**Hand-over after the visit: electric raclette grill for six**

The customer sells kitchen appliances through supermarkets and wants a mains raclette grill: a hot cooking surface on top, and under it six small pans in which guests melt their own cheese. Price matters a lot. It sits at the upper end of cheap, and the customer would rather save on looks than on safety. Plan for 100,000 a year.

**Use**
- Guests sit all round the table. Each needs a pan within reach, holding at least 50 ml. An empty pan must not tip.
- Cooking surface of at least 450 cm², for meat and vegetables, plus three eggs or small pancakes of 70 mm kept apart from the meat's fat. Where the eggs go it should reach 180 °C.
- People press and scrape: 30 N anywhere on the cooking surface must tip nothing.
- It runs for three hours at a time, and is sometimes left on with nothing cooking.
- Fat, batter and wine get spilled on it. None may reach live parts.
- Cooking surface and pans come off without tools for washing. The rest is wiped.

**Limits**
- At most 520 mm across with the pans in, to leave room for plates on a 1 m table.
- Without pans it goes into a carton space of 340 × 340 × 155 mm, cord and plug included.
- 1.5 kg at most, for freight and for lifting down from a cupboard.

**Electrical**
- 220 to 240 V. At most 900 W at 230 V, since people run two on one 10 A extension lead.
- Fixed cord, at least 0.7 m free, with an earthed CEE 7/7 plug.
- A switch at the front that shows when power is on.
- IEC 60335-1 and 60335-2-9.

**Design reasoning**

**Six guests round one source of heat**

A rectangular body with three pans on each long side would fit the carton, but guests at its ends would reach across their neighbours. A round body gives each guest a pan, one every 60°, and puts all six equally far from a ring-shaped heater.

The pans are wedges with rounded corners, 100 mm long and 110 mm wide. With handles they span 457 mm. The cooking plate above is 290 mm across, with about 515 cm² inside its rim.

**One heater, facing both ways**

Separate elements for plate and pans would share the same 900 W and double the terminals. One tubular ring between them radiates up and down. At 800 W it draws 3.5 A, so two grills take 7 A.

The ring is 220 mm across, with 680 mm heated. Its 6.5 mm sheath carries 800 W / (π × 0.65 × 68 cm) = 5.8 W/cm². A ring of 158 mm, under the middles of the egg recesses, would have about 490 mm and 8 W/cm².

Cold ends fill the legs and the runs to the ring, so the three recesses are heated alike. The tube lies 7.5 mm under the plate. Its underside is 32 mm above the deck on which the pans slide, which lets a hand lift a pan as it draws it out.

**Keeping 400 W out of the plastic**

About half the heat goes down: 400 W on 0.069 m² is 5.8 kW/m². A surface at 130 °C sheds only some 1.7 kW/m² to a room. Even a bright deck that reflects half would run hotter than that, and 130 °C is what a glass-filled PBT base bears for good. So the deck cannot sit on the base.

The deck is 0.4 mm bright chromium steel. Under it comes an air gap, mostly 7.6 mm, then a 0.4 mm galvanised heat shield, which lies on the base's rim. Fourteen floor slots let air in. Twelve rim notches let it out behind the deck's skirt.

A steel base would stand the heat, but it would need brackets for switch, terminals and cord. One PBT moulding includes all these and six legs.

**Left on with nothing cooking**

A thermostat under the shield works only as a limiter. It opens at 135 °C, because I estimate the base's rim to be 5 to 10 K cooler than that spot. Its tolerance of 3 K lets the rim reach 135 + 3 − 5 = 133 °C, so a 130 °C thermostat must replace it unless the sample's rim proves cooler. If it sticks, a 192 °C one-shot fuse opens. The two lie mirrored left and right, so they are equally warm. A double-pole rocker with a neon lamp cuts both live and neutral.

**Six supports, because the plate is loose**

The plate weighs 4 N and simply lies on its supports. With three, the line between neighbouring tips passes 72 mm from the centre, and 4 × 72 / (128 − 72) = 5 N at the edge of the cooking surface tips it. With six the line is at 124 mm, and it takes over 100 N. Six also fit between six pans.

Each support is 1 mm steel, bent to an L. With 30 N on one tip, 5.5 mm beside the rivets, the foot sees 165 N·mm across 20 mm of metal between holes: about 50 MPa, against a yield of at least 140.

Each also has a 10 mm notch for the heater. The hot ring grows by 110 × 19e-6 × 730 = 1.5 mm in radius and has about 1.8 mm. As its legs are fixed, it also shifts backward: its rear moves by up to (91 + 110) × 19e-6 × 730 = 2.8 mm, less what the cooler runs grow forward. So the notch must reach 1 mm further out, and the room in the rear notch is to be tested. A bent tab keeps it down. Five supports hold the ring; the sixth stands at the front, where the ring is open, and its notch stays empty.

A 4 mm wire hoop ties the supports together, 8 mm below the plate's lip, so fingertips can lift the plate.

Hands also press on the plate's outer rim. Midway between supports, 4 × 124 / (145 − 124) = 24 N there would tip it. So six 3.5 mm pegs stand on the hoop at those places and end 0.2 mm below the lip. The far side rises about 3 mm before a peg stops the plate. With the pans out, the whole grill then tips first, at 15 × 108 / (145 − 108) = 44 N. Even 30 N on one peg, midway across 146 mm of hoop, gives at most 30 × 146 / 4 = 1095 N·mm, or 174 MPa, against a yield of 235. On both sides of each peg, 65 mm stay free for fingertips.

**Plate and pans**

The plate is 0.7 mm steel, drawn and PTFE coated. Three recesses, 82 mm wide and 2.5 mm deep, lie apart from a ribbed zone for meat.

Pans are 0.5 mm coated steel and hold about 70 ml. Raised spokes on the deck steer them, and the wall of the heater's flange stops them. A spatula scraping with 5 N bends the tang by 300 N·mm. Flat, it would see 360 MPa; two beads 2.5 mm deep bring that to about 50. The glass-filled nylon handle snaps on, and its guard stands 40 mm outside the deck.

**Where spills go**

The deck has a 3 mm rim. The heater's legs pass it on an island 2 mm higher than that rim, under a drawn steel cap. An overflow runs down the skirt, which ends 6 mm below the base's rim and 3 mm below the notches, and drips clear of the wall. The skirt's edge is curled inward, away from fingers. Over the switch, a gutter leads drips to both sides. Splashed wine would still get in round the rocker, so a clear silicone cap covers rocker and bezel. Its lip is clamped between bezel and base.

**Making 100,000 a year**

Plate, pans, deck, shield and flange are pressed from sheet, so they get sloped embosses and rounded corners. Holes are pierced after forming, except the flange's two pilot holes for the heater's legs. Supports come from a progressive die, the fuse's clip from a multi-slide. The hoop is rolled and butt welded, and its pegs are cut from wire. Welded together, hoop, pegs and supports are plated as one.

Base, handles and cord clamp are injection moulded, with draft and even walls; slides form the switch's window and the handle's slot. Foot pads are compression moulded. Heater, switch and its cap, thermostat, fuse, terminal block, cord with plug, grommet and fasteners are bought.

**Assembly from two halves**

1. Weld the pegs and the supports to the hoop, plate them and rivet the supports to the deck.
2. Crimp the flange to the heater, lower both in, fold the tabs and rivet the flange.
3. Fit rivet nuts, thermostat, fuse and earth screw to the shield, then rivet it under the deck.
4. Pull the cap over the switch's bezel. Fit pads, switch, terminal block and cord to the base.
5. Stand the top on edge in front of the base and connect the leads, which are long enough for this. Lower it and drive three M4 screws from below.
6. Snap on the handles, test, and add pans and plate.

**Check against the brief**

- Six pans of 50 ml, one within each guest's reach: met, one every 60°, about 70 ml each. Empty, a pan balances about 25 mm from its middle, and its flat bottom reaches 32 mm, so it does not tip.
- 450 cm²: met, about 515 with the recesses. Three 70 mm pancakes: met, the recess floors are 77 mm, and a raised land parts them from the meat's fat.
- 180 °C: to be tested. I estimate about 220 °C in the recesses.
- 30 N on the cooking surface: met for tipping. With the pans out, the whole grill tips at 15 N × 108 / 20 = 81 N. The supports are strong enough; the thin deck and shield under them are to be tested.
- 520 mm: met, 457. Carton space of 340 × 340 × 155 mm: met, 297 × 305 × 138 mm. The 36 mm plug lies under a floor 38 mm up.
- 1.5 kg: **missed**, 1.98 kg. The shield alone is 0.2 kg, and the six supports add to it. I keep both for the base's life and the plate's stability. Even without the shield it would weigh 1.78 kg, so I ask the customer: will 2 kg do, or shall I work out a lighter, dearer build in aluminium?
- 900 W: met, 800 W, and 871 W at 240 V. Cord of 0.7 m and CEE 7/7 plug: met, 0.8 m free. Lit front switch: met.
- Washing without tools: met; plate and pans lift off.
- Three hours, spills and the two standards: to be tested. Price: not costed; parts, tools and assembly are to be priced before release.

Weak spots:
- With six empty pans and an empty plate the limiter may open, and the plate then cools to about 90 °C until it closes. Over a deck black with grease, the top of the base's rim may pass 130 °C for minutes at a time. The first sample must be measured; if it does either, the rim notches or the air gap must grow.
- The plate's hottest spot is estimated close to the 260 °C that PTFE bears. Plate and empty pans are to be measured at 240 V; above 260 °C, the heater needs less power.
- With pans in, the deck holds only about 50 ml before it overflows. The spill test must pour more than that; if any gets into the base, the skirt must hang lower.

The weight waits for the customer's answer. The model that follows is the 2 kg build; the lighter one in aluminium is not in it.

design.py (build123d, millimetres) builds the pieces and their assembly, and ends with product, the parts list, where each made piece names the folder of its shop programs. Its other words: bodies: what moves as one, the first standing still; joins: how the copies of a body hold; joints: a tree, each at 0 in the pose drawn; holds_by: the pair that keeps a setting, or hand, or load; lifts_off: kept on by its weight, or free to be pulled out; loose: taken away before the rest moves; flexible: thin and springy; stops: copies that meet at the end of a range; cables: drawn only; order: each copy with the way it comes from, and how far; show: about six seconds of the product at work; set: formed after fitting; comes_out: pulls right out; carries: the load of its use; yearly: how many are made in a year; spec: the ratings, loads, sizes and flows of such a product. Part 1 of 2:

FILE: design.py
"""Round 800 W raclette grill for six."""
import math

from build123d import *


# Heights above the table
FLOOR_Z, BASE_Z, DECK_Z, HEATER_Z, PLATE_Z = 38, 70, 78, 114, 128

# Grill plate; z = 0 is its cooking face. A profile lists the corners (radius, height, rounding) of a sheet's top face.
PLATE_R = 145
PLATE_T, RIM_H, LIP_Z, SUNK, EMBOSS_ROUND = 0.7, 10, 6, 2.5, 1.3
PLATE_PROFILE = [(0, 0, 0), (128.5, 0, 1.5), (131.5, 6.5, 2.5), (138.5, RIM_H, 3), (PLATE_R, RIM_H, 2), (PLATE_R, LIP_Z, 0)]
RECESS_D, RECESS_AT, RECESS_STEP, RECESS_SLOPE = 82, 79, 67, 50
ZONE_R, ZONE_CORNER, ZONE_LAND, ZONE_SLOPE = 120, 15, 5.5, 40
RIBS, SHORT_RIBS, RIB_PITCH, RIB_FIRST = 12, 4, 12.3, -26  # the short ones lie between the side recesses
RIB_PROFILE = [(-3.5, -0.2, 0), (-2.1, 0, 1), (0, 1.9, 1.4), (2.1, 0, 1), (3.5, -0.2, 0)]

# Top ring: a wire hoop that ties the supports together
RING_R = 147.5
RING_D, FINGER_GAP = 4, 8  # its wire, and the room for fingertips under the plate's lip
RING_AT, RING_Z = RING_R - RING_D / 2, PLATE_Z + LIP_Z - FINGER_GAP - RING_D / 2
PEG_D, PEG_H = 3.5, FINGER_GAP + RING_D / 2 - 0.2  # pegs from the wire's middle to just under the lip stop a plate that is pressed on its rim

# Pan; z = 0 is its underside, and the origin the middle of its three-cornered dish
PANS, PAN_AT, PAN_T = 6, 96, 0.5  # place and thickness
PAN_H, PAN_IN, PAN_CORNER, PAN_SLOPE, PAN_ROUND, PAN_FLANGE = 12, 38, 18, 70, 2.5, 2.2
TANG_W, TANG_FLARE, TANG_Z, BEAD_Y, BEAD_H = 20, 20, 17, 5.5, 2.5  # height and the beads' depth
TANG_PROFILE = [(-80, PAN_H, 0), (43, PAN_H, 5), (51, TANG_Z, 5), (100, TANG_Z, 0)]  # crank
BEAD_PROFILE = [(-4, 0.2, 0), (-2.2, 0, 1.2), (0, -3.6, 1.2), (2.2, 0, 1.2), (4, 0.2, 0)]  # rounded, it is BEAD_H deep

HANDLE_X, HANDLE_L, NECK_W, PADDLE_D, PADDLE_BLEND = 60.5, 72, 24, 38, 30
GUARD_X, GUARD_W, GUARD_T = 34, 36.5, 4
THUMB_X, THUMB_L, THUMB_W = 48, 38, 18.5
HANDLE_T, GUARD_H, THUMB_DEEP, DRAFT = 8, 18, 3.5, 1
HANDLE_WALL, SLOT_L, SLOT_W, SLOT_H = 2.2, 20, TANG_W + 0.8, PAN_T + BEAD_H + 0.6
CRUSH, CRUSH_W, LEAD_IN = 0.05, 1.4, 1.5  # ribs in the slot grip the tang by so much a side
TONGUE_X, TONGUE_W, TONGUE_T, SLIT = 3, 3.4, 1.6, 1  # a springy tongue in the slot's floor
TOOTH_X, TOOTH_L, BARB, CATCH, CATCH_PLAY = 16.5, 6, 0.8, 4.5, 0.2  # its tooth, and the square hole for it in the tang
TOOTH_TOP = (BEAD_H - PAN_T) / 2 + BARB
CATCH_X = HANDLE_X + TOOTH_X + CATCH_PLAY - CATCH / 2
HANDLE_Z = TANG_Z - (PAN_T + BEAD_H) / 2

# Deck; z = 0 is the face that the pans slide on
DECK_R, DECK_T, STAR_R, STAR_H, STAR_SLOPE, STAR_PLAY = 148.5, 0.4, 140.5, 2, 40, 0.3
DECK_RIM_H, DRIP_Z = 3, 64  # the rim holds spills and pans in; the skirt hangs outside the base, to below its rim and notches
CURL_R, CURL_ANGLE = 1.2, 270  # the skirt's cut edge is rolled inward, away from fingers
PAN_Z = DECK_Z + DECK_T
CURL_Z = DRIP_Z + CURL_R - PAN_Z
DECK_H = math.radians(CURL_ANGLE) * (CURL_R - DECK_T / 2) - CURL_Z  # the skirt's depth before curling
DECK_PROFILE = [(0, 0, 0), (142.6, 0, 1.6), (145.5, DECK_RIM_H, 2), (DECK_R, DECK_RIM_H, 2),
                (DECK_R, -DECK_H - 3, 2.5), (DECK_R + 5, -DECK_H - 3, 0)]  # the die's radius and the flange are trimmed off
ISLAND_W, ISLAND_H, PAN_RISE = 22, 3, 13  # the heater's legs pass an island above the rim's level; a pan is drawn out rising over the rim
HUB_Z = PAN_Z + STAR_H

# Heat shield, the lid of the wiring space; z = 0 is its top face. The deck stands on its six dimples, over an air gap
SHIELD_R, SHIELD_T, SHIELD_HUB_R, SHIELD_HUB_H, DIMPLE_R, SHIELD_SLOPE, SHIELD_ROUND = 145.5, 0.4, 58, 2, 5.5, 35, 3
SCREW_AT, SCREW_ANGLES, NUT_HOLE = 128, (60, 180, 300), 6.1  # hexagon holes for M4 blind rivet nuts, midway between the dimples
NUT_AF, NUT_HEAD, NUT_BULGE, NUT_RISE, NUT_THREAD = 6, (9, 0.8), (8.4, 1.2), 6, 4.5  # such a nut as set; its head stands on a tower of the base
SHIELD_Z, UNDER_SHIELD = BASE_Z + SHIELD_T, BASE_Z + SHIELD_HUB_H
DIMPLE_H = HUB_Z - DECK_T - SHIELD_Z

# Heater, and the cap that is its flange: it stops the pans' noses and sheds spills
HEATER_R, TUBE_D, TUBE_BEND, LEG_X, LEG_Y, LEG_END, BEAD_L = 110, 6.5, 15, 12, -6, 70, 4
FLANGE_R = PAN_AT - 2 * PAN_IN + PAN_CORNER - PAN_FLANGE - 0.05
FLANGE_H, FLANGE_T, COLLAR_H, BRIM_R, EAR_AT, EAR_W, EAR_ANGLES = 15.5, 0.8, 1.2, 38.5, 43, 10, (90, 210, 330)
COLLAR_PILOT = 4  # the collars are extruded from holes of this size, whose rims give just their metal
FLANGE_PROFILE = [(0, FLANGE_H, 0), (FLANGE_R, FLANGE_H, 3), (FLANGE_R, FLANGE_T, 1.2), (EAR_AT + EAR_W, FLANGE_T, 0)]

# Supports, one on each spoke of the deck; their tips stand in the plate's rim
SUPPORT_T, SUPPORT_Y, FOOT_END, FOOT_IN, SUPPORT_OUT, TIP_W = 1, -6, 6, 117, 143.5, 5.5
SHIELD_RIVET_AT, FOOT_RIVET_AT, RIVET_HOLE, M4_HOLE = 123, 133, 3.2, 4.5
NOTCH_W, ARM_H, HORN_W, HORN_H, TAB_W, TAB_L, TAB_BEND = 10, 6, 4, 4.5, 2, 7.5, 1.5  # the notch lets the hot ring grow; a tab is folded over it
RING_LUG_R, RING_SEAT_D = 144.8, RING_D + 0.1  # a lug on its back seats the top ring
SUPPORT_H, SEAT_Z, RING_H = PLATE_Z + RIM_H - PLATE_T - HUB_Z, HEATER_Z - TUBE_D / 2 - HUB_Z, RING_Z - HUB_Z
NOTCH_IN, NOTCH_OUT, TAB_Z = HEATER_R - NOTCH_W / 2, HEATER_R + NOTCH_W / 2, SEAT_Z + TUBE_D + 0.3
ARM_IN, RING_SEAT = NOTCH_IN - HORN_W, (math.sqrt(RING_AT**2 - (SUPPORT_Y + SUPPORT_T / 2) ** 2), RING_H)
# Its outline, up the inner edge and down the back: (radius, height, rounding)
SUPPORT_ARM = [(FOOT_IN, SEAT_Z - ARM_H - 4, 4), (ARM_IN, SEAT_Z - ARM_H, 2), (ARM_IN, SEAT_Z + HORN_H, 1), (NOTCH_IN, SEAT_Z + HORN_H, 1),
               (NOTCH_IN, SEAT_Z, 2), (NOTCH_OUT, SEAT_Z, 2)]
SUPPORT_TAB = [(NOTCH_OUT, TAB_Z, TAB_BEND), (NOTCH_OUT - TAB_L, TAB_Z, 0.6), (NOTCH_OUT - TAB_L, TAB_Z + TAB_W, 0.6),
               (NOTCH_OUT + TAB_W, TAB_Z + TAB_W, TAB_BEND + TAB_W)]
SUPPORT_POST = [(NOTCH_OUT + TAB_W, SEAT_Z + 1, 1), (SUPPORT_OUT - 12, SEAT_Z + 1, 3), (SUPPORT_OUT - TIP_W, SUPPORT_H, 1.5)]
SUPPORT_BACK = [(SUPPORT_OUT, SUPPORT_H, 1), (SUPPORT_OUT, RING_H + 6, 1), (RING_LUG_R, RING_H + 4, 1), (RING_LUG_R, RING_H - 4, 1), (SUPPORT_OUT, RING_H - 6, 1)]

# Under the shield: the thermostat, which opens only on overheating, and the fuse lie mirrored, so both are equally warm
GUARDS_X, GUARDS_Y, EARTH_Y = 30, 12, -30
STAT_HOLE_Y, STAT_T, STAT_R, STAT_H = 12, 0.5, 8, 11  # half-inch disc thermostat: holes 24 apart, tabs to the sides
FUSE_D, FUSE_L, FUSE_LEAD, LEAD_D = 5, 24, 6, 2.2
CLIP_T, CLIP_W, CLIP_TAIL, CLIP_REACH, CLIP_LEG = 0.5, 10, 6, 9, 1.4  # a saddle: its rivet closes it 0.1 on to the fuse's sleeve
WASHER_T, LUG_T, LUG_L, NUT_H = 0.5, 0.8, 14, 3.2

# Base, in the product's frame
BASE_R, WALL, BASE_ROUND, DRAIN_D = 144.2, 2, 6, 5  # the drain is left where the sprue is drilled out
LEG_AT, LEG_TOP_D, LEG_FOOT_D, FOOT_D, FOOT_H, STEM_D = 118, 32, 23, 16, 3, 5  # a leg under each support
TOWER_D, TOWER_T, TOWER_Z, BOSS_D, PILOT_D = 16, 2.5, BASE_Z - NUT_HEAD[1], 6, 2.45
VENT_AT, VENT_L, VENT_W, VENT_STEP, VENTS = 68, 30, 3, 10, 7  # cool air enters through the floor
OUTLETS, OUTLET_W, OUTLET_H = 12, 30, 3  # and leaves through notches in the rim, behind the deck's skirt
CORD_D, CORD_Y, CORD_Z, GROMMET_D = 6.5, 90, 52, 10
CLAMP_Y, CLAMP_Z, CLAMP_X, CLAMP_T, CLAMP_GAP = 68, 56, 9, 3, 5.5
BLOCK, BLOCK_Y, BLOCK_Z, BLOCK_HOLE_X, BLOCK_EAR_T, POLE_PITCH = (24, 14, 11), 35, 48, 16, 2.5, 8  # terminal block
PLUG_D, PLUG_L, PLUG_AT = 36, 58, (-35, -38, 18)

# Switch: 21 x 15 miniature rocker, with 4.8 x 0.8 push-on tabs, in its standard 19.8 x 13 window for panels of 2 to 3
SWITCH_Y, SWITCH_Z, BEZEL, WINDOW, PAD = -149.5, 52, (21, 15, 2), (19.8, 13), (29, 27.5, 9)  # pad: wide, high, deep
PANEL_T, WING_ROOM = 2.4, (24.8, 4.4)  # the pad is a hood outside the base's wall, roofed over and open below
GUTTER_Z, GUTTER_LIP, GUTTER_FALL = 60.8, (0.8, 1.8), 5  # its roof is a gutter under the skirt, which falls to both sides
SWITCH_L, SWITCH_DEEP, SWITCH_TAB_X, SWITCH_TAB_Y, PUSH_ON = 19, 14, 5, 3.5, (4.8, 0.8, 8)
ROCKER_L, ROCKER_W, ROCKER_TILT = 13, 10, 13
CAP_T, CAP_LIP, CAP_DOME = 0.8, 0.4, (17, 12, 5.5)  # the cap over rocker and bezel; its lip lies between bezel and panel
SWITCH_SEAT = SWITCH_Y - CAP_LIP

# Places, and the holes that are pierced after drawing: (place, diameter)
PAN_ANGLES = [k * 360 / PANS for k in range(PANS)]
SUPPORT_ANGLES = [a + 180 / PANS for a in PAN_ANGLES]
SWITCH = Pos(0, SWITCH_SEAT, SWITCH_Z) * Rot(90, 0, 0)
FUSE_Z = UNDER_SHIELD - FUSE_D / 2
HUB_RIVETS = [Vector(-GUARDS_X, GUARDS_Y - STAT_HOLE_Y), Vector(-GUARDS_X, GUARDS_Y + STAT_HOLE_Y), Vector(GUARDS_X, GUARDS_Y - CLIP_REACH)]
LEG_HOLES = [(Vector(s * LEG_X, LEG_Y), TUBE_D + 1) for s in (-1, 1)]
EAR_HOLES, FOOT_HOLES, DIMPLE_HOLES = ([(Vector(at, 0).rotate(Axis.Z, a), RIVET_HOLE) for a in angles] for at, angles in (
    (EAR_AT, EAR_ANGLES), (FOOT_RIVET_AT, SUPPORT_ANGLES), (SHIELD_RIVET_AT, SUPPORT_ANGLES)))
STAR_HOLES = [*EAR_HOLES, *FOOT_HOLES, *DIMPLE_HOLES]
HUB_HOLES = [*LEG_HOLES, *[(at, RIVET_HOLE) for at in HUB_RIVETS], (Vector(0, EARTH_Y), M4_HOLE)]

ON, UNDER = (Align.CENTER, Align.CENTER, Align.MIN), (Align.CENTER, Align.CENTER, Align.MAX)


def tan(degrees):
    return math.tan(math.radians(degrees))


def polar(radius, degrees, z=0):
    return Vector(radius, 0, z).rotate(Axis.Z, degrees)


def downward(z):
    return Plane((0, 0, z), x_dir=(1, 0, 0), z_dir=(0, 0, -1))


def level(builder, z):
    """The edges that lie flat at height z."""
    return builder.edges().filter_by(Plane.XY).filter_by_position(Axis.Z, z - 0.01, z + 0.01)


def contour(profile, depth):
    """The line that runs depth under a sheet's top face."""
    ways = [(Vector(b[:2]) - Vector(a[:2])).normalized() for a, b in zip(profile, profile[1:])]
    corners = list(zip(profile, ways[:1] + ways, ways + ways[-1:]))
    points = [Vector(p[:2]) + (a + b).cross(Vector(0, 0, depth)) / (1 + a.dot(b)) for p, a, b in corners]
    with BuildLine() as line:
        FilletPolyline(points, radius=[p[2] + math.copysign(depth, a.cross(b).Z) for p, a, b in corners[1:-1]])
    return line.wire(), points[0], points[-1]


def closed(profile, depth, z, ledge=0):
    """The section between that line, drawn on outward by a ledge, and the height z."""
    line, start, end = contour(profile, depth)
    far = profile[-1][0] + ledge if ledge else end.X
    with BuildSketch() as section:
        with BuildLine():
            add(line)
            Polyline([end] * bool(ledge) + [(far, end.Y), (far, z), (start.X, z), start])
        make_face()
    return section.sketch


def under(profile, depth):
    """All that lies under that line. A pressing is its form at depth 0, less its form one thickness down."""
    return closed(profile, depth, min(profile[-1][1], 0) - 25, ledge=15)


def strip(profile, thickness):
    """The section of a bent strip."""
    (top, a, b), (bottom, c, d) = contour(profile, 0), contour(profile, thickness)
    with BuildSketch() as section:
        with BuildLine():
            add([top, bottom])
            Line(a, c)
            Line(b, d)
        make_face()
    return section.sketch


def circles(holes):
    with BuildSketch() as pattern:
        for at, d in holes:
            with Locations(at):
                Circle(d / 2)
    return pattern.sketch


def round_emboss(builder, lip, root, depth):
    """Rounds the convex and the concave edge of the last emboss."""
    edges = builder.edges(Select.LAST).filter_by(Plane.XY).group_by(Axis.Z)
    fillet(edges[-1], lip - depth)
    fillet(edges[0], root + depth)


def zone_outline():
    """The ribbed zone: it follows the rim, and keeps an even land round the three recesses."""
    around, corner_at = RECESS_D / 2 + ZONE_LAND, ZONE_R - ZONE_CORNER
    apart = math.acos((corner_at**2 + RECESS_AT**2 - (around + ZONE_CORNER) ** 2) / (2 * corner_at * RECESS_AT))
    recess, corner = polar(RECESS_AT, RECESS_STEP - 90), polar(corner_at, RECESS_STEP - 90 + math.degrees(apart))
    a, b, c = corner.normalized() * ZONE_R, corner + (recess - corner).normalized() * ZONE_CORNER, recess.normalized() * (RECESS_AT - around)
    with BuildSketch() as zone:
        with BuildLine():
            mirror([RadiusArc(a, b, ZONE_CORNER).edge(), RadiusArc(b, c, -around).edge()], Plane.YZ)
            RadiusArc((-a.X, a.Y), a, ZONE_R)
            RadiusArc(c, (-c.X, c.Y), RECESS_AT - around)
        make_face()
    return zone.sketch


def plate_form(depth):
    with BuildPart() as ribs:
        for k in range(RIBS):
            y = RIB_FIRST + k * RIB_PITCH
            reach = RECESS_AT - 10 if k < SHORT_RIBS else math.sqrt((ZONE_R + 4) ** 2 - y**2)
            extrude(Plane.YZ * Pos(y, -SUNK) * closed(RIB_PROFILE, depth, -5), reach, both=True)
    with BuildPart() as form:
        revolve(Plane.XZ * under(PLATE_PROFILE, depth))
        with BuildSketch(downward(-depth)):
            add(zone_outline(), rotation=180)
            offset(amount=depth * tan(ZONE_SLOPE / 2))
        extrude(amount=SUNK, taper=90 - ZONE_SLOPE, mode=Mode.SUBTRACT)
        round_emboss(form, EMBOSS_ROUND, EMBOSS_ROUND, depth)
        add(ribs.part)
        with BuildSketch(downward(-depth)):
            with PolarLocations(RECESS_AT, 3, 90 - RECESS_STEP, 3 * RECESS_STEP):
                Circle(RECESS_D / 2 + depth * tan(RECESS_SLOPE / 2))
        extrude(amount=SUNK, taper=90 - RECESS_SLOPE, mode=Mode.SUBTRACT)
        round_emboss(form, EMBOSS_ROUND, EMBOSS_ROUND, depth)
    return form.part


def make_grill_plate():
    with BuildPart() as plate:
        add(plate_form(0))
        add(plate_form(PLATE_T), mode=Mode.SUBTRACT)
    return plate.part


def make_top_ring():
    with BuildPart() as ring:
        Torus(RING_AT, RING_D / 2)
    return ring.part


def make_peg():
    """Drawn as welded, with its end sunk on to the hoop; z = 0 is the middle of the hoop's wire."""
    with BuildPart() as peg:
        Cylinder(PEG_D / 2, PEG_H, align=ON)
        fillet(level(peg, PEG_H), 0.3)
        Cylinder(RING_SEAT_D / 2, 2 * PEG_D, rotation=(90, 0, 0), mode=Mode.SUBTRACT)
    return peg.part


def dish_outline(grow):
    with BuildSketch() as dish:
        RegularPolygon(PAN_IN + grow, 3, major_radius=False, rotation=180)
        fillet(dish.vertices(), PAN_CORNER + grow)
    return dish.sketch


def pan_outline():
    with BuildSketch() as outline:
        add(dish_outline(PAN_FLANGE))
        Rectangle(HANDLE_X + SLOT_L, TANG_W, align=(Align.MIN, Align.CENTER))
        fillet(outline.vertices().group_by(Axis.X)[-1], 3)
        fillet(outline.vertices().sort_by_distance((PAN_IN, 0))[:2], TANG_FLARE)
    return outline.sketch


def pan_form(depth):
    with BuildPart() as form:
        extrude(Plane.XZ * under(TANG_PROFILE, depth), 75, both=True)
        with BuildSketch(downward(PAN_H - depth)):
            add(dish_outline(depth * tan(PAN_SLOPE / 2)))
        extrude(amount=PAN_H - PAN_T, taper=90 - PAN_SLOPE, mode=Mode.SUBTRACT)
        round_emboss(form, 2, PAN_ROUND, depth)
        crank = contour([(0, PAN_H, 0), *TANG_PROFILE[1:]], 0)[0]
        for y in (-BEAD_Y, BEAD_Y):
            sweep(Plane.YZ * Pos(y, PAN_H) * closed(BEAD_PROFILE, depth, 1), Pos(0, y) * (Plane.XZ * crank), mode=Mode.SUBTRACT)
    return form.part


def make_pan():
    with BuildPart() as pan:
        add(pan_form(0))
        add(pan_form(PAN_T), mode=Mode.SUBTRACT)
        with BuildSketch():
            add(pan_outline())
            with Locations((CATCH_X, 0)):
                RectangleRounded(CATCH, CATCH, 0.4, mode=Mode.SUBTRACT)
        extrude(amount=2 * TANG_Z, both=True, mode=Mode.INTERSECT)
    return pan.part


def handle_outline(start, end, inset=0):
    middle = HANDLE_L - PADDLE_D / 2
    with BuildSketch() as outline:
        Rectangle(middle, NECK_W - 2 * inset, align=(Align.MIN, Align.CENTER))
        with Locations((middle, 0)):
            Circle(PADDLE_D / 2 - inset)
        fillet(outline.vertices().filter_by_position(Axis.X, GUARD_X, middle), PADDLE_BLEND + inset)
        with Locations((start, 0)):
            Rectangle(end - start, 2 * PADDLE_D, align=(Align.MIN, Align.CENTER), mode=Mode.INTERSECT)
    return outline.sketch


def thumb_hollow(grow=0):
    """A barrel whose cut with the paddle's top is THUMB_L by THUMB_W; its tip shows beyond the guard."""
    across = ((THUMB_W / 2) ** 2 + THUMB_DEEP**2) / (2 * THUMB_DEEP)
    with BuildPart() as barrel:
        with BuildSketch(Plane.XY):
            Ellipse(across * THUMB_L / THUMB_W + grow, across + grow)
            split(bisect_by=Plane.XZ)
        revolve(axis=Axis.X)
    return Pos(THUMB_X, 0, HANDLE_T / 2 - THUMB_DEEP + across) * barrel.part


def handle_hollow():
    """Behind the slot the handle is cored out from below."""
    with BuildPart() as hollow:
        extrude(Pos(0, 0, -HANDLE_T / 2) * handle_outline(SLOT_L + HANDLE_WALL, 2 * HANDLE_L, HANDLE_WALL), HANDLE_T - HANDLE_WALL, taper=2 * DRAFT)
        fillet(hollow.edges().filter_by(lambda e: e.bounding_box().size.Z > 1).sort_by(Axis.X)[:2], 2)
        fillet(level(hollow, HANDLE_T / 2 - HANDLE_WALL), 1)
        add(thumb_hollow(HANDLE_WALL), mode=Mode.SUBTRACT)
    return hollow.part


def handle_slot():
    """The room for the tang, with a groove in its roof over the tooth, and crush ribs on the tang's beads, top and edges."""
    grip = (PAN_T + BEAD_H) / 2 - CRUSH
    with BuildPart() as slot:
        with BuildSketch(Plane.YZ):
            Rectangle(SLOT_W, SLOT_H)
            Rectangle(TONGUE_W + 2 * SLIT, TOOTH_TOP + SLIT, align=(Align.CENTER, Align.MIN))
        extrude(amount=SLOT_L, taper=DRAFT / 2)
        for y, z in ((BEAD_Y, -grip - CRUSH_W / 2), ((TANG_W - CRUSH_W / 2) / 2, grip + CRUSH_W / 2), (TANG_W / 2 - CRUSH + CRUSH_W / 2, grip - PAN_T / 2)):
            with BuildSketch(Plane.YZ.offset(LEAD_IN)) as ribs:
                with Locations((-y, z), (y, z)):
                    Rectangle(CRUSH_W, CRUSH_W)
            extrude(amount=SLOT_L, mode=Mode.SUBTRACT)
            extrude(ribs.sketch, -LEAD_IN, taper=18, mode=Mode.SUBTRACT)
    return slot.part


def handle_window():
    """The window behind the tooth's square back."""
    with BuildPart() as window:
        with Locations((TOOTH_X, 0, -HANDLE_T / 2)):
            Box(SLOT_L - TOOTH_X, TONGUE_W, HANDLE_T / 2 + TOOTH_TOP + SLIT, align=(Align.MIN, Align.CENTER, Align.MIN))
    return window.part

def make_handle():
    with BuildPart() as guard:  # an oval lens with a rounded rim
        with BuildSketch() as lens:
            Ellipse(GUARD_T / 2, 0.65 * GUARD_W)
            Rectangle(GUARD_T, GUARD_W / 2, align=(Align.CENTER, Align.MIN), mode=Mode.INTERSECT)
            fillet(lens.vertices().group_by(Axis.Y)[-1], 1)
        revolve(axis=Axis.X)
        scale(by=(1, 1, GUARD_H / GUARD_W), about=(0, 0, 0))
    with BuildPart() as handle:
        for start, end, edge in ((0, GUARD_X, 1.5), (GUARD_X, 2 * HANDLE_L, 2.2)):  # neck, paddle
            with BuildPart() as grip:
                extrude(handle_outline(start, end), HANDLE_T / 2, taper=DRAFT)
                fillet(level(grip, HANDLE_T / 2).filter_by(lambda e: e.bounding_box().size.X > 1), edge)
                mirror(about=Plane.XY)
        add([thumb_hollow(), handle_hollow()], mode=Mode.SUBTRACT)
        add(Pos(GUARD_X, 0, 0) * guard.part)
        add([handle_slot(), handle_window()], mode=Mode.SUBTRACT)
        with Locations((TONGUE_X, 0, 0)):
            Box(SLOT_L - TONGUE_X, TONGUE_W + 2 * SLIT, HANDLE_T, align=(Align.MIN, Align.CENTER, Align.MAX), mode=Mode.SUBTRACT)
        with BuildSketch(Plane.XZ):
            floor = 0.1 - SLOT_H / 2
            Polygon((TONGUE_X, floor - TONGUE_T), (TOOTH_X, floor - TONGUE_T), (TOOTH_X, TOOTH_TOP), (TOOTH_X - 0.8, TOOTH_TOP),
                    (TOOTH_X - TOOTH_L, floor + 0.1), (TONGUE_X, floor - 0.1), align=None)
        extrude(amount=TONGUE_W / 2, both=True)
    return handle.part


def deck_form(depth):
    """The star's slopes steer a pan's rounded bottom."""
    inset = (PAN_H - PAN_T) / tan(PAN_SLOPE) + PAN_ROUND * tan(PAN_SLOPE / 2) - (PAN_ROUND + PAN_T) * tan(STAR_SLOPE / 2) - STAR_PLAY
    spoke, shift = PAN_AT / 2 - PAN_IN + inset, depth * tan(STAR_SLOPE / 2)
    with BuildPart() as form:
        revolve(Plane.XZ * under(DECK_PROFILE, depth))
        with BuildSketch(Plane.XY.offset(-depth)) as star:
            with PolarLocations(0, PANS // 2, 180 / PANS, 180):
                RectangleRounded(2 * STAR_R, 2 * spoke, 6)
            fillet(star.vertices().sort_by_distance((0, 0))[:PANS], PAN_CORNER - inset)
            offset(amount=-shift)
        extrude(amount=STAR_H, taper=90 - STAR_SLOPE)
        round_emboss(form, EMBOSS_ROUND, EMBOSS_ROUND, depth)
        with BuildSketch(Plane((0, LEG_Y, STAR_H - depth))):
            SlotCenterToCenter(2 * LEG_X, ISLAND_W - 2 * shift)
        extrude(amount=ISLAND_H, taper=90 - STAR_SLOPE)
        round_emboss(form, EMBOSS_ROUND, EMBOSS_ROUND, depth)
    return form.part


def deck_blank():
    """The deck as drawn, trimmed and pierced, with its skirt still straight."""
    with BuildPart() as deck:
        add(deck_form(0))
        add(deck_form(DECK_T), mode=Mode.SUBTRACT)
        split(bisect_by=Plane.XY.offset(-DECK_H))
        extrude(circles(STAR_HOLES + LEG_HOLES), 2 * (STAR_H + ISLAND_H), mode=Mode.SUBTRACT)
    return deck.part


def make_deck():
    with BuildPart() as deck:
        add(deck_blank())
        split(bisect_by=Plane.XY.offset(CURL_Z))
        with BuildSketch(Plane.XZ):
            with BuildLine():
                CenterArc((DECK_R - CURL_R, CURL_Z), CURL_R - DECK_T / 2, 0, -CURL_ANGLE)
            trace(line_width=DECK_T)
        revolve()
    return deck.part


def shield_form(depth):
    shift = depth * tan(SHIELD_SLOPE / 2)
    with BuildPart() as form:
        with Locations((0, 0, -depth)):
            Cylinder(SHIELD_R + 15, 25 - depth, align=UNDER)
        for places, top, high in (([Vector()], SHIELD_HUB_R, SHIELD_HUB_H), ([at for at, _ in DIMPLE_HOLES], DIMPLE_R, DIMPLE_H)):
            with Locations((0, 0, -depth)), Locations(places):
                Cone(top + high / tan(SHIELD_SLOPE) - shift, top - shift, high, align=ON)
            round_emboss(form, SHIELD_ROUND, SHIELD_ROUND, depth)
    return form.part


def nut_holes():
    with BuildSketch() as pattern:
        with Locations([polar(SCREW_AT, a) for a in SCREW_ANGLES]):
            RegularPolygon(NUT_HOLE / 2, 6, major_radius=False)
    return pattern.sketch


def make_heat_shield():
    with BuildPart() as shield:
        add(shield_form(0))
        add(shield_form(SHIELD_T), mode=Mode.SUBTRACT)
        with BuildSketch():
            Circle(SHIELD_R)
            add([circles(HUB_HOLES + DIMPLE_HOLES), nut_holes()], mode=Mode.SUBTRACT)
        extrude(amount=HUB_Z - BASE_Z, both=True, mode=Mode.INTERSECT)
    return shield.part


def support_with(tab):
    """The support with its tab in that shape."""
    outline = [*SUPPORT_ARM, *tab, *SUPPORT_POST, *SUPPORT_BACK]
    angle = [(FOOT_END, 0, 0), (SUPPORT_Y, 0, 2 * SUPPORT_T), (SUPPORT_Y, SUPPORT_H, 0)]
    with BuildPart() as support:
        extrude(Plane.YZ * strip(angle, SUPPORT_T), RING_R, dir=(1, 0, 0))
        with BuildSketch(Plane.XZ):
            with BuildLine():
                FilletPolyline((FOOT_IN, 0), *[p[:2] for p in outline], (SUPPORT_OUT, 0), radius=[p[2] for p in outline])
                Line((SUPPORT_OUT, 0), (FOOT_IN, 0))
            make_face()
            with Locations(RING_SEAT):
                Circle(RING_SEAT_D / 2, mode=Mode.SUBTRACT)
        extrude(amount=2 * FOOT_END, both=True, mode=Mode.INTERSECT)
        fillet(support.edges().filter_by(Axis.Z).group_by(Axis.Y)[-1], 2)
        with Locations((SHIELD_RIVET_AT, 0), (FOOT_RIVET_AT, 0)):
            Hole(RIVET_HOLE / 2)
    return support.part


def make_support():
    return support_with(SUPPORT_TAB)


def flange_form(depth):
    """A round-nosed pin opens each pilot hole to a collar, and runs on past its rim."""
    with BuildPart() as form:
        revolve(Plane.XZ * closed(FLANGE_PROFILE, depth, -25))
        with Locations((0, LEG_Y, FLANGE_H - depth)), GridLocations(2 * LEG_X, 0, 2, 1):
            Cylinder(TUBE_D / 2 + FLANGE_T - depth, COLLAR_H + TUBE_D / 2 + 2 * FLANGE_T, align=ON)
        fillet(form.edges().group_by(Axis.Z)[-1], TUBE_D / 2 - 0.5 + FLANGE_T - depth)
        fillet(level(form, FLANGE_H - depth).sort_by(SortBy.LENGTH)[:2], FLANGE_T / 2 + depth)
    return form.part


def make_heater_flange():
    with BuildPart() as flange:
        add(flange_form(0))
        add(flange_form(FLANGE_T), mode=Mode.SUBTRACT)
        with BuildSketch() as brim:
            Circle(BRIM_R)
            with PolarLocations(EAR_AT - EAR_W / 2, len(EAR_ANGLES), EAR_ANGLES[0]):
                SlotCenterToCenter(EAR_W, EAR_W)
            fillet(brim.vertices().filter_by(lambda v: abs(math.hypot(v.X, v.Y) - BRIM_R) < 0.01), 3)
            add(circles(EAR_HOLES), mode=Mode.SUBTRACT)
        extrude(amount=FLANGE_H + COLLAR_H, mode=Mode.INTERSECT)
    return flange.part


def make_fuse_clip():
    leg = CLIP_REACH - FUSE_D / 2
    with BuildPart() as clip:
        foot = [(-CLIP_TAIL, 0, 0), (leg, 0, 2 * CLIP_T), (leg, -2 * CLIP_T - CLIP_LEG, 0)]
        extrude(Plane.YZ * strip(foot, CLIP_T), CLIP_W / 2, both=True)
        revolve(clip.faces().sort_by(Axis.Z)[0], Axis((0, CLIP_REACH, foot[-1][1]), (1, 0, 0)), 180)
        extrude(clip.faces().filter_by(Plane.XY).sort_by(Axis.Y)[-1], CLIP_LEG)
        Hole(RIVET_HOLE / 2)
    return clip.part


def bowl(inset):
    """The base's outside, or with an inset the room in it."""
    with BuildPart() as body:
        with BuildSketch(downward(BASE_Z)):
            Circle(BASE_R - inset)
        extrude(amount=BASE_Z - FLOOR_Z - inset, taper=DRAFT)
        fillet(level(body, FLOOR_Z + inset), BASE_ROUND - inset)
        sole = FOOT_H + inset
        with Locations([polar(LEG_AT, a, sole) for a in SUPPORT_ANGLES]):
            Cone(LEG_FOOT_D / 2 - inset, LEG_TOP_D / 2 - inset, FLOOR_Z + inset - sole, align=ON)
        fillet(level(body, sole), 3 - inset)
        fillet(level(body, FLOOR_Z + inset).sort_by(SortBy.LENGTH)[:PANS], 1 + inset)
    return body.part


def base_outside():
    with BuildPart() as outside:
        add(bowl(0))
        with BuildSketch(Plane((0, SWITCH_Y, BASE_Z), x_dir=(1, 0, 0), z_dir=(0, 1, 0))):
            Trapezoid(*PAD[:2], 90 - DRAFT, align=(Align.CENTER, Align.MIN))
        extrude(amount=PAD[2])
    return outside.part


def tower_cores():
    with BuildPart() as cores:
        with Locations([polar(SCREW_AT, a, FLOOR_Z) for a in SCREW_ANGLES]):
            Cone(TOWER_D / 2 - 1.5, TOWER_D / 2 - 2.5, TOWER_Z - TOWER_T - FLOOR_Z, align=ON)
        fillet(cores.edges().group_by(Axis.Z)[-1], 0.8)
    return cores.part


def switch_recess():
    """The room for the switch's snap wings, between the pad's panel and the base's wall; it is cored from below."""
    with BuildPart() as recess:
        with BuildSketch(Plane((0, SWITCH_Y + PANEL_T - (SWITCH_Z - FLOOR_Z) * tan(DRAFT / 2), FLOOR_Z))):
            RectangleRounded(*WING_ROOM, 0.6, align=(Align.CENTER, Align.MIN))
        extrude(amount=SWITCH_Z + WINDOW[1] / 2 - 1 - FLOOR_Z, taper=DRAFT / 2)
    return recess.part


def switch_gutter():
    """The room over the hood: the skirt drips into it, behind a lip."""
    back, lip, lip_z = -BASE_R - 0.1, SWITCH_Y + GUTTER_LIP[0], GUTTER_Z + GUTTER_LIP[1]
    with BuildPart() as gutter:
        with BuildSketch(Plane.YZ):
            Polygon((SWITCH_Y, BASE_Z + 2), (SWITCH_Y, lip_z), (lip, lip_z), (lip + 0.5, GUTTER_Z), (back - 0.2, GUTTER_Z), (back, BASE_Z + 2), align=None)
        extrude(amount=PAD[0] / 2 + 1, dir=(1, 0, -tan(GUTTER_FALL)))
        mirror(about=Plane.YZ)
    return gutter.part


def switch_window():
    with BuildPart() as window:
        with Locations((0, SWITCH_Y, SWITCH_Z)):
            Box(WINDOW[0], PAD[2], WINDOW[1], align=(Align.CENTER, Align.MIN, Align.CENTER))
    return window.part


def make_base():
    floor = FLOOR_Z + WALL
    with BuildPart() as base:
        add(base_outside())
        add(bowl(WALL), mode=Mode.SUBTRACT)
        with Locations([polar(SCREW_AT, a, floor) for a in SCREW_ANGLES]):  # hollow towers for the screws from below
            Cone(TOWER_D / 2, TOWER_D / 2 - 1, TOWER_Z - floor, align=ON)
        fillet(base.edges().filter_by(GeomType.CIRCLE).filter_by(lambda e: e.radius == TOWER_D / 2), 0.8)
        add(tower_cores(), mode=Mode.SUBTRACT)
        with Locations([polar(SCREW_AT, a, TOWER_Z) for a in SCREW_ANGLES]):
            Hole(M4_HOLE / 2, TOWER_T)
        with BuildSketch(Plane.XY.offset(floor)):  # the cord's saddle
            with Locations((0, CLAMP_Y)):
                Rectangle(2 * CLAMP_X - BOSS_D + 1.5, 1.6)
        extrude(amount=CORD_Z - CLAMP_GAP / 2 - floor, taper=DRAFT / 2)
        for x, y, z in ((CLAMP_X, CLAMP_Y, CLAMP_Z), (BLOCK_HOLE_X, BLOCK_Y, BLOCK_Z)):  # bosses for the clamp and the terminal block
            with BuildSketch(Plane.XY.offset(floor)):
                with Locations((-x, y), (x, y)):
                    Circle(BOSS_D / 2 + 0.15)
                    Circle(PILOT_D / 2 - 0.15, mode=Mode.SUBTRACT)
            extrude(amount=z - floor, taper=DRAFT / 2)
        with BuildSketch(Plane.XY.offset(FLOOR_Z)):
            for side in (0, 180):
                with PolarLocations(VENT_AT, VENTS, side - VENT_STEP * (VENTS - 1) / 2, VENTS * VENT_STEP):
                    SlotOverall(VENT_L, VENT_W)
            with Locations((0, CORD_Y)):
                Circle(GROMMET_D / 2)
            Circle(DRAIN_D / 2)
        extrude(amount=WALL, mode=Mode.SUBTRACT)
        with Locations([polar(LEG_AT, a, FOOT_H + WALL) for a in SUPPORT_ANGLES]):
            Hole(STEM_D / 2, WALL)
        with BuildSketch(downward(BASE_Z)):
            with PolarLocations(BASE_R, OUTLETS, 180 / OUTLETS):
                Rectangle(10, OUTLET_W)
        extrude(amount=OUTLET_H, taper=5, mode=Mode.SUBTRACT)
        add([switch_recess(), switch_gutter(), switch_window()], mode=Mode.SUBTRACT)
    return base.part


def make_cord_clamp():
    with BuildPart() as clamp:
        with BuildSketch():
            SlotCenterToCenter(2 * CLAMP_X, 9)
        extrude(amount=CLAMP_T, taper=DRAFT)
        with BuildSketch(downward(0)):  # the ridge that bites into the sheath
            Rectangle(CORD_D + 3, 1.8)
        extrude(amount=CLAMP_Z - CORD_Z - CLAMP_GAP / 2, taper=15)
        with GridLocations(2 * CLAMP_X, 0, 2, 1):
            Hole(RIVET_HOLE / 2)
    return clamp.part


def make_foot_pad():
    """A pad whose barbed stem buttons into a leg's sole."""
    r, stem = FOOT_D / 2, STEM_D / 2
    with BuildPart() as pad:
        with BuildSketch(Plane.XZ):
            Polygon((0, -FOOT_H), (r - 0.5, -FOOT_H), (r, 0), (stem, 0), (stem, WALL), (stem + 0.7, WALL), (stem + 0.7, WALL + 0.5),
                    (stem - 1, WALL + 3.5), (0, WALL + 3.5), align=None)
        revolve()
        fillet(level(pad, -FOOT_H), 1)
    return pad.part


# Bought parts

def make_heater():
    """Sheathed element with ceramic end beads and push-on tabs, in the product's frame. Only its ring is heated:
    cold terminal rods fill the legs and the two runs as far as the ring's bends."""
    x = LEG_X + TUBE_BEND
    turn = Vector(x, -math.sqrt((HEATER_R - TUBE_BEND) ** 2 - x**2))
    ring, up = turn.normalized() * HEATER_R, Vector(0, 0, HEATER_Z)
    with BuildPart() as heater:
        with BuildLine() as path:
            FilletPolyline((LEG_X, LEG_Y, LEG_END), (LEG_X, LEG_Y, HEATER_Z), (LEG_X, turn.Y, HEATER_Z), radius=TUBE_BEND)
            TangentArc((LEG_X, turn.Y, HEATER_Z), ring + up, tangent=(0, -1, 0))
            mirror(about=Plane.YZ)
            ThreePointArc(ring + up, (0, HEATER_R, HEATER_Z), (-ring.X, ring.Y, HEATER_Z))
        with BuildSketch(Plane(path.wire() @ 0, z_dir=path.wire() % 0)):
            Circle(TUBE_D / 2)
        sweep(path=path.wire())
        with Locations((0, LEG_Y, LEG_END)), GridLocations(2 * LEG_X, 0, 2, 1):
            Cylinder(TUBE_D / 2 - 0.3, BEAD_L, align=UNDER)
            Box(*PUSH_ON[:2], BEAD_L + PUSH_ON[2], align=UNDER)
    return heater.part


def make_switch_body():
    """z = 0 is the bezel's back; the cap's lip lies between it and the panel."""
    behind, edge = -CAP_LIP - PANEL_T - 0.1, WINDOW[0] / 2 - 0.05
    with BuildPart() as body:
        with BuildSketch():
            RectangleRounded(*BEZEL[:2], 1.6)
        extrude(amount=BEZEL[2])
        chamfer(level(body, BEZEL[2]), 1.2)
        Box(SWITCH_L, WINDOW[1] - 0.2, SWITCH_DEEP, align=UNDER)
        with BuildSketch(Plane.XZ):  # snap wings
            Polygon((0, 0), (0, behind - 6), (SWITCH_L / 2, behind - 6), (edge + 0.6, behind), (edge, behind), (edge, 0), align=None)
            mirror(about=Plane.YZ)
        extrude(amount=3, both=True)
        with Locations((0, 0, -SWITCH_DEEP)), GridLocations(2 * SWITCH_TAB_X, 2 * SWITCH_TAB_Y, 2, 2):
            Box(*PUSH_ON, align=UNDER)
        with Locations((0, 0, make_rocker().rotate(Axis.Y, ROCKER_TILT).bounding_box().min.Z)):
            Box(ROCKER_L + 1.6, ROCKER_W + 0.4, 5, align=ON, mode=Mode.SUBTRACT)
        Cylinder(1.05, ROCKER_W + 2.2, rotation=(90, 0, 0), mode=Mode.SUBTRACT)
    return body.part


def make_rocker():
    half = ROCKER_L / 2
    with BuildPart() as rocker:
        with BuildSketch(Plane.XZ):
            with BuildLine():
                Polyline((-6, 3.7), (-half, -1.2), (half, -1.2), (6, 3.7))
                ThreePointArc((6, 3.7), (0, 2.9), (-6, 3.7))
            make_face()
        extrude(amount=ROCKER_W / 2, both=True)
        Cylinder(1, ROCKER_W + 2, rotation=(90, 0, 0))
    return rocker.part


def make_switch_cap():
    """A soft cap that grips the bezel, with a dome in which the rocker tilts; z = 0 is the bezel's back."""
    with BuildPart() as cap:
        for wide, high, top in (BEZEL, CAP_DOME):
            with BuildSketch(Plane.XY.offset(-CAP_LIP)):
                RectangleRounded(wide + 2 * CAP_T, high + 2 * CAP_T, 1.6 + CAP_T)
            extrude(amount=CAP_LIP + top + CAP_T)
        fillet(level(cap, CAP_DOME[2] + CAP_T), 0.8)
        for wide, high, top in (BEZEL, CAP_DOME):
            with BuildSketch():
                RectangleRounded(wide + 0.1, high + 0.1, 1.6)
            extrude(amount=top, mode=Mode.SUBTRACT)
        Box(*WINDOW, 2 * CAP_LIP, mode=Mode.SUBTRACT)
    return cap.part


def make_thermostat():
    with BuildPart() as stat:
        with BuildSketch(downward(0)):
            SlotCenterToCenter(2 * STAT_HOLE_Y, 8, rotation=90)
            Circle(STAT_R + 1.5)
            with GridLocations(0, 2 * STAT_HOLE_Y, 1, 2):
                Circle(RIVET_HOLE / 2, mode=Mode.SUBTRACT)
        extrude(amount=STAT_T)
        Cylinder(STAT_R, STAT_H, align=UNDER)
        with Locations((0, 0, -STAT_H)):
            Box(2 * (STAT_R + PUSH_ON[2]), *PUSH_ON[:2], align=ON)
    return stat.part


def make_terminal_block():
    with BuildPart() as block:
        with BuildSketch():
            SlotCenterToCenter(2 * BLOCK_HOLE_X, 7)
            with GridLocations(2 * BLOCK_HOLE_X, 0, 2, 1):
                Circle(RIVET_HOLE / 2, mode=Mode.SUBTRACT)
        extrude(amount=BLOCK_EAR_T)
        Box(*BLOCK, align=ON)
        with Locations((0, 0, BLOCK[2])), GridLocations(POLE_PITCH, BLOCK[1] / 2, 3, 2):  # the wells of its six screws
            Hole(2, 3)
    return block.part


def make_thermal_fuse():
    with BuildPart() as fuse:
        Cylinder(FUSE_D / 2, FUSE_L, rotation=(0, 90, 0))
        Cylinder(LEAD_D / 2, FUSE_L + 2 * FUSE_LEAD, rotation=(0, 90, 0))
    return fuse.part


def make_earth_lug():
    with BuildPart() as lug:
        Cylinder(4, LUG_T, align=UNDER)
        Box(3, LUG_L, LUG_T, align=(Align.CENTER, Align.MIN, Align.MAX))
        with Locations((0, LUG_L, -1.8)):
            Cylinder(1.7, 6, rotation=(90, 0, 0), align=ON)
        Hole(2.15)
    return lug.part


def make_toothed_washer():
    with BuildPart() as washer:
        Cylinder(4, WASHER_T, align=UNDER)
        Hole(2.15)
    return washer.part


def make_wave_washer():
    with BuildPart() as washer:
        Cylinder(4.5, WASHER_T, align=ON)
        Hole(2.15)
    return washer.part

def make_grommet():
    with BuildPart() as grommet:
        Cylinder(GROMMET_D / 2 + 1.2, WALL + 3)
        fillet(grommet.edges().filter_by(GeomType.CIRCLE), 0.8)
        Cylinder(GROMMET_D, WALL, mode=Mode.SUBTRACT)
        Cylinder(GROMMET_D / 2, WALL)
        Hole(CORD_D / 2)
    return grommet.part

def make_plug():
    """CEE 7/7: two 4.8 pins, 19 apart; the cord leaves at z = 0."""
    r = PLUG_D / 2
    with BuildPart() as plug:
        with BuildSketch(Plane.XZ):
            Polygon((0, 0), (4.5, 0), (6, 16), (13, 24), (r, PLUG_L - 21), (r, PLUG_L), (0, PLUG_L), align=None)
        revolve()
        with Locations((0, 0, PLUG_L)), GridLocations(0, 19, 1, 2):
            Cylinder(2.4, 19, align=ON)
        fillet(level(plug, PLUG_L + 19), 2)
        with Locations((10, 0, PLUG_L)):  # the earth contacts: a socket and two side grooves
            Hole(2.75, 15)
        with Locations((0, 0, PLUG_L)), GridLocations(PLUG_D, 0, 2, 1):
            Box(4, 4.5, 18, align=UNDER, mode=Mode.SUBTRACT)
    return plug.part


def make_rivet(grip):
    with BuildPart() as rivet:
        with BuildSketch(Plane.XZ):
            with BuildLine():
                Polyline((2.6, 0), (1.5, 0), (1.5, -grip), (2.6, -grip))
                TangentArc((0, 1.8), (2.6, 0), tangent=(1, 0))
                TangentArc((0, -grip - 1.8), (2.6, -grip), tangent=(1, 0))
                Line((0, 1.8), (0, -grip - 1.8))
            make_face()
        revolve()
    return rivet.part


def make_screw(d, length, head_d, head_h, point=0):
    with BuildPart() as screw:
        Cylinder(head_d / 2, head_h, align=ON)
        fillet(level(screw, head_h), head_h / 2)
        with Locations((0, 0, head_h)):
            for turn in (0, 90):
                Box(d, d / 5, head_h / 2, rotation=(0, 0, turn), align=UNDER, mode=Mode.SUBTRACT)
        Cylinder(d / 2, length - point, align=UNDER)
        if point:
            with Locations((0, 0, -length)):
                Cone(d / 10, d / 2, point, align=ON)
    return screw.part


def make_nut():
    with BuildPart() as nut:
        with BuildSketch():
            RegularPolygon(3.5, 6, major_radius=False)
            Circle(2, mode=Mode.SUBTRACT)
        extrude(amount=NUT_H)
    return nut.part


def make_rivet_nut():
    """As set; z = 0 is the sheet's underside."""
    with BuildPart() as nut:
        with BuildSketch():
            RegularPolygon(NUT_AF / 2, 6, major_radius=False)
        extrude(amount=SHIELD_T)
        Cylinder(NUT_HEAD[0] / 2, NUT_HEAD[1], align=UNDER)
        with Locations((0, 0, SHIELD_T)):
            Cylinder(NUT_BULGE[0] / 2, NUT_BULGE[1], align=ON)
            Cylinder(NUT_AF / 2, NUT_RISE, align=ON)
        Hole(2)
        Hole(M4_HOLE / 2, SHIELD_T + NUT_RISE - NUT_THREAD)
    return nut.part


if __name__ == "__main__":
    pan, handle, support, foot, nut = make_pan(), make_handle(), make_support(), make_foot_pad(), make_nut()
    washer, earth = make_toothed_washer(), Pos(0, EARTH_Y, UNDER_SHIELD)
    rivet_nut, wave_washer, peg = make_rivet_nut(), make_wave_washer(), make_peg()
    frame_rivet, shield_rivet = make_rivet(DECK_T + SUPPORT_T), make_rivet(SHIELD_T + DECK_T + SUPPORT_T)
    flange_rivet, hub_rivet = make_rivet(DECK_T + FLANGE_T), make_rivet(SHIELD_T + STAT_T)
    deck_screw, block_screw, clamp_screw = make_screw(4, 10, 8, 3.1), make_screw(2.9, 9.5, 5.5, 2.4, 2.3), make_screw(2.9, 13, 5.5, 2.4, 2.3)
    assembly = Compound(children=[
        Location() * make_base(),  # Base-1
        Pos(0, 0, SHIELD_Z) * make_heat_shield(),  # Heat shield-1
        Pos(0, 0, PAN_Z) * make_deck(),  # Deck-1
        *[Rot(0, 0, a) * Pos(0, 0, HUB_Z) * support for a in SUPPORT_ANGLES],  # Support
        Pos(0, 0, RING_Z) * make_top_ring(),  # Top ring-1
        *[Rot(0, 0, a) * Pos(RING_AT, 0, RING_Z) * peg for a in PAN_ANGLES],  # Peg
        Pos(0, 0, PLATE_Z) * make_grill_plate(),  # Grill plate-1
        *[Rot(0, 0, a) * Pos(PAN_AT, 0, PAN_Z) * pan for a in PAN_ANGLES],  # Pan
        *[Rot(0, 0, a) * Pos(PAN_AT + HANDLE_X, 0, PAN_Z + HANDLE_Z) * handle for a in PAN_ANGLES],  # Handle
        Location() * make_heater(),  # Heater-1
        Pos(0, 0, HUB_Z) * make_heater_flange(),  # Heater flange-1
        SWITCH * make_switch_body(),  # Switch body-1
        SWITCH * Rot(0, ROCKER_TILT, 0) * make_rocker(),  # Switch rocker-1
        SWITCH * make_switch_cap(),  # Switch cap-1
        Pos(-GUARDS_X, GUARDS_Y, UNDER_SHIELD) * make_thermostat(),  # Thermostat-1
        Pos(GUARDS_X, GUARDS_Y, FUSE_Z) * make_thermal_fuse(),  # Thermal fuse-1
        Pos(GUARDS_X, GUARDS_Y - CLIP_REACH, UNDER_SHIELD) * make_fuse_clip(),  # Fuse clip-1
        *[Pos(at.X, at.Y, HUB_Z + SUPPORT_T) * frame_rivet for at, _ in FOOT_HOLES],  # Frame rivet
        *[Pos(at.X, at.Y, HUB_Z + SUPPORT_T) * shield_rivet for at, _ in DIMPLE_HOLES],  # Shield rivet
        *[Pos(at.X, at.Y, HUB_Z + FLANGE_T) * flange_rivet for at, _ in EAR_HOLES],  # Flange rivet
        *[Pos(at.X, at.Y, UNDER_SHIELD + SHIELD_T) * hub_rivet for at in HUB_RIVETS],  # Hub rivet
        earth * Pos(0, 0, SHIELD_T) * make_screw(4, 8, 8, 3.1),  # Earth screw-1
        *[earth * Pos(0, 0, z) * washer for z in (0, -WASHER_T - LUG_T)],  # Toothed washer
        earth * Pos(0, 0, -WASHER_T) * Rot(0, 0, -90) * make_earth_lug(),  # Earth lug-1
        earth * Pos(0, 0, -2 * WASHER_T - LUG_T - NUT_H) * nut,  # Earth nut-1
        *[Pos(polar(SCREW_AT, a, BASE_Z)) * rivet_nut for a in SCREW_ANGLES],  # Rivet nut
        *[Pos(polar(SCREW_AT, a, TOWER_Z - TOWER_T - WASHER_T)) * wave_washer for a in SCREW_ANGLES],  # Wave washer
        *[Pos(polar(SCREW_AT, a, TOWER_Z - TOWER_T - WASHER_T)) * Rot(180, 0, 0) * deck_screw for a in SCREW_ANGLES],  # Deck screw
        Pos(0, BLOCK_Y, BLOCK_Z) * make_terminal_block(),  # Terminal block-1
        *[Pos(s * BLOCK_HOLE_X, BLOCK_Y, BLOCK_Z + BLOCK_EAR_T) * block_screw for s in (-1, 1)],  # Block screw
        Pos(0, CORD_Y, FLOOR_Z + WALL / 2) * make_grommet(),  # Grommet-1
        Pos(0, CLAMP_Y, CLAMP_Z) * make_cord_clamp(),  # Cord clamp-1
        *[Pos(s * CLAMP_X, CLAMP_Y, CLAMP_Z + CLAMP_T) * clamp_screw for s in (-1, 1)],  # Clamp screw
        Pos(PLUG_AT) * Rot(0, 90, 0) * make_plug(),  # Plug-1
        *[Pos(polar(LEG_AT, a, FOOT_H)) * foot for a in SUPPORT_ANGLES],  # Foot pad
    ])


def copies(name, count):
    return [f"{name}-{k + 1}" for k in range(count)]


def lead(finish, *through, d=LEAD_D):
    return {"d": d, "finish": finish, "through": [["frame", list(at), list(way)] for at, way in through]}


def way_out(degrees):
    return polar(1, degrees, tan(PAN_RISE)).normalized()


def switch_tab(x, z):
    return (x * SWITCH_TAB_X, SWITCH_SEAT + SWITCH_DEEP + PUSH_ON[2], SWITCH_Z + z * SWITCH_TAB_Y)


def pole(x, side):
    return (x * POLE_PITCH, BLOCK_Y + side * BLOCK[1] / 2, CORD_Z)


UP, DOWN, BACK, FRONT, LEFT, RIGHT = (0, 0, 1), (0, 0, -1), (0, 1, 0), (0, -1, 0), (-1, 0, 0), (1, 0, 0)
SHEATH_END = (0, CLAMP_Y - 8, CORD_Z)
HEATER_TAB_Z, STAT_TAB_Z = LEG_END - BEAD_L - PUSH_ON[2], UNDER_SHIELD - STAT_H + PUSH_ON[1] / 2
STAT_END, FUSE_END = STAT_R + PUSH_ON[2], FUSE_L / 2 + FUSE_LEAD
COIL = [(polar(96 - 3.5 * k, 135 + 60 * k, CORD_D / 2), polar(1, 225 + 60 * k)) for k in range(8)]  # the free cord, laid between the legs
ROCKER_SWITCH = "double-pole rocker switch with neon lamp 250 V 6 A T85"
PAN_NAMES = [f"pan {k + 1}" for k in range(PANS)]

product = {
    "name": "Raclette grill",
    "yearly": 100000,
    "pieces": {
        "Base": {"folder": "base", "material": "PBT-GF30 V0", "finish": "black plastic"},
        "Deck": {"folder": "deck", "material": "stainless steel 430", "finish": "stainless steel"},
        "Heat shield": {"folder": "heat_shield", "material": "galvanised steel DX51D", "finish": "zinc steel"},
        "Support": {"folder": "support", "material": "steel DC01", "finish": "blackened steel", "set": True},  # black nickel
        "Top ring": {"folder": "top_ring", "material": "mild steel S235", "finish": "blackened steel"},  # black nickel
        "Peg": {"folder": "peg", "material": "mild steel S235", "finish": "blackened steel"},  # black nickel
        "Grill plate": {"folder": "grill_plate", "material": "steel DC01", "finish": "#2a2a2a paint"},  # PTFE non-stick
        "Pan": {"folder": "pan", "material": "steel DC01", "finish": "#1c1c1c paint"},  # PTFE non-stick
        "Handle": {"folder": "handle", "material": "PA6-GF30", "finish": "#2a2a2a plastic"},
        "Heater flange": {"folder": "heater_flange", "material": "steel DC01", "finish": "nickel"},
        "Fuse clip": {"folder": "fuse_clip", "material": "stainless steel 304", "finish": "stainless steel", "flexible": True},
        "Cord clamp": {"folder": "cord_clamp", "material": "PA6-GF30 V0", "finish": "white plastic"},
        "Foot pad": {"folder": "foot_pad", "material": "rubber EPDM", "finish": "black rubber"},
        "Heater": {"bought": "tubular heating element 230 V 800 W, 680 mm heated, cold ends of 125 mm",
                   "material": "stainless steel 304", "finish": "stainless steel", "grams": 125},
        "Switch body": {"bought": ROCKER_SWITCH, "material": "PA6 V0", "finish": "black plastic", "grams": 4},
        "Switch rocker": {"bought": ROCKER_SWITCH, "material": "PC V0", "finish": "#d0141a plastic", "grams": 1},
        "Switch cap": {"bought": "clear silicone cap for 21 x 15 rocker switch", "finish": "white rubber", "grams": 1},  # clear, only drawn white
        "Thermostat": {"bought": "bimetal disc thermostat 135 C 250 V 10 A, tolerance 3 K", "finish": "aluminium", "grams": 5},  # it guards the base's plastic
        "Thermal fuse": {"bought": "sleeved thermal fuse 192 C 250 V 10 A with insulated leads", "finish": "white plastic", "grams": 2},
        "Plug": {"bought": "earthed mains plug CEE 7/7 250 V 16 A, moulded on 0.9 m of 6.5 mm H05RN-F 3G0.75 cord", "material": "PVC",
                 "finish": "black plastic", "grams": 90},  # weighed with its cord, of which 0.8 m is free
        "Terminal block": {"bought": "3-pole screw terminal block 250 V 10 A", "material": "PA6 V0", "finish": "white plastic", "grams": 8},
        "Grommet": {"bought": "cable grommet 6.5 x 10", "material": "rubber EPDM", "finish": "black rubber", "grams": 1},
        "Earth lug": {"bought": "crimp ring terminal M4", "material": "brass C260", "finish": "brass", "grams": 1},
        "Toothed washer": {"bought": "toothed lock washer DIN 6798 A 4.3", "material": "spring steel", "finish": "zinc steel"},
        "Frame rivet": {"bought": "RIVET 3x1.4"},
        "Shield rivet": {"bought": "RIVET 3x1.8"},
        "Flange rivet": {"bought": "RIVET 3x1.2"},
        "Hub rivet": {"bought": "RIVET 3x0.9"},
        "Earth screw": {"bought": "ISO7045 M4x8"},
        "Earth nut": {"bought": "ISO4032 M4"},
        "Rivet nut": {"bought": "blind rivet nut M4, flat head, hexagon shank, grip 0.3 to 2", "material": "cold-heading steel C10C",
                      "finish": "zinc steel", "set": True,
                      "threads": [{"male": False, "d": 4, "pitch": 0.7, "from": [0, 0, SHIELD_T + NUT_RISE - NUT_THREAD], "to": [0, 0, SHIELD_T + NUT_RISE]}]},
        "Wave washer": {"bought": "DIN137 M4"},
        "Deck screw": {"bought": "ISO7045 M4x10"},
        "Block screw": {"bought": "TAPPING 2.9x9.5"},
        "Clamp screw": {"bought": "TAPPING 2.9x13"},
    },
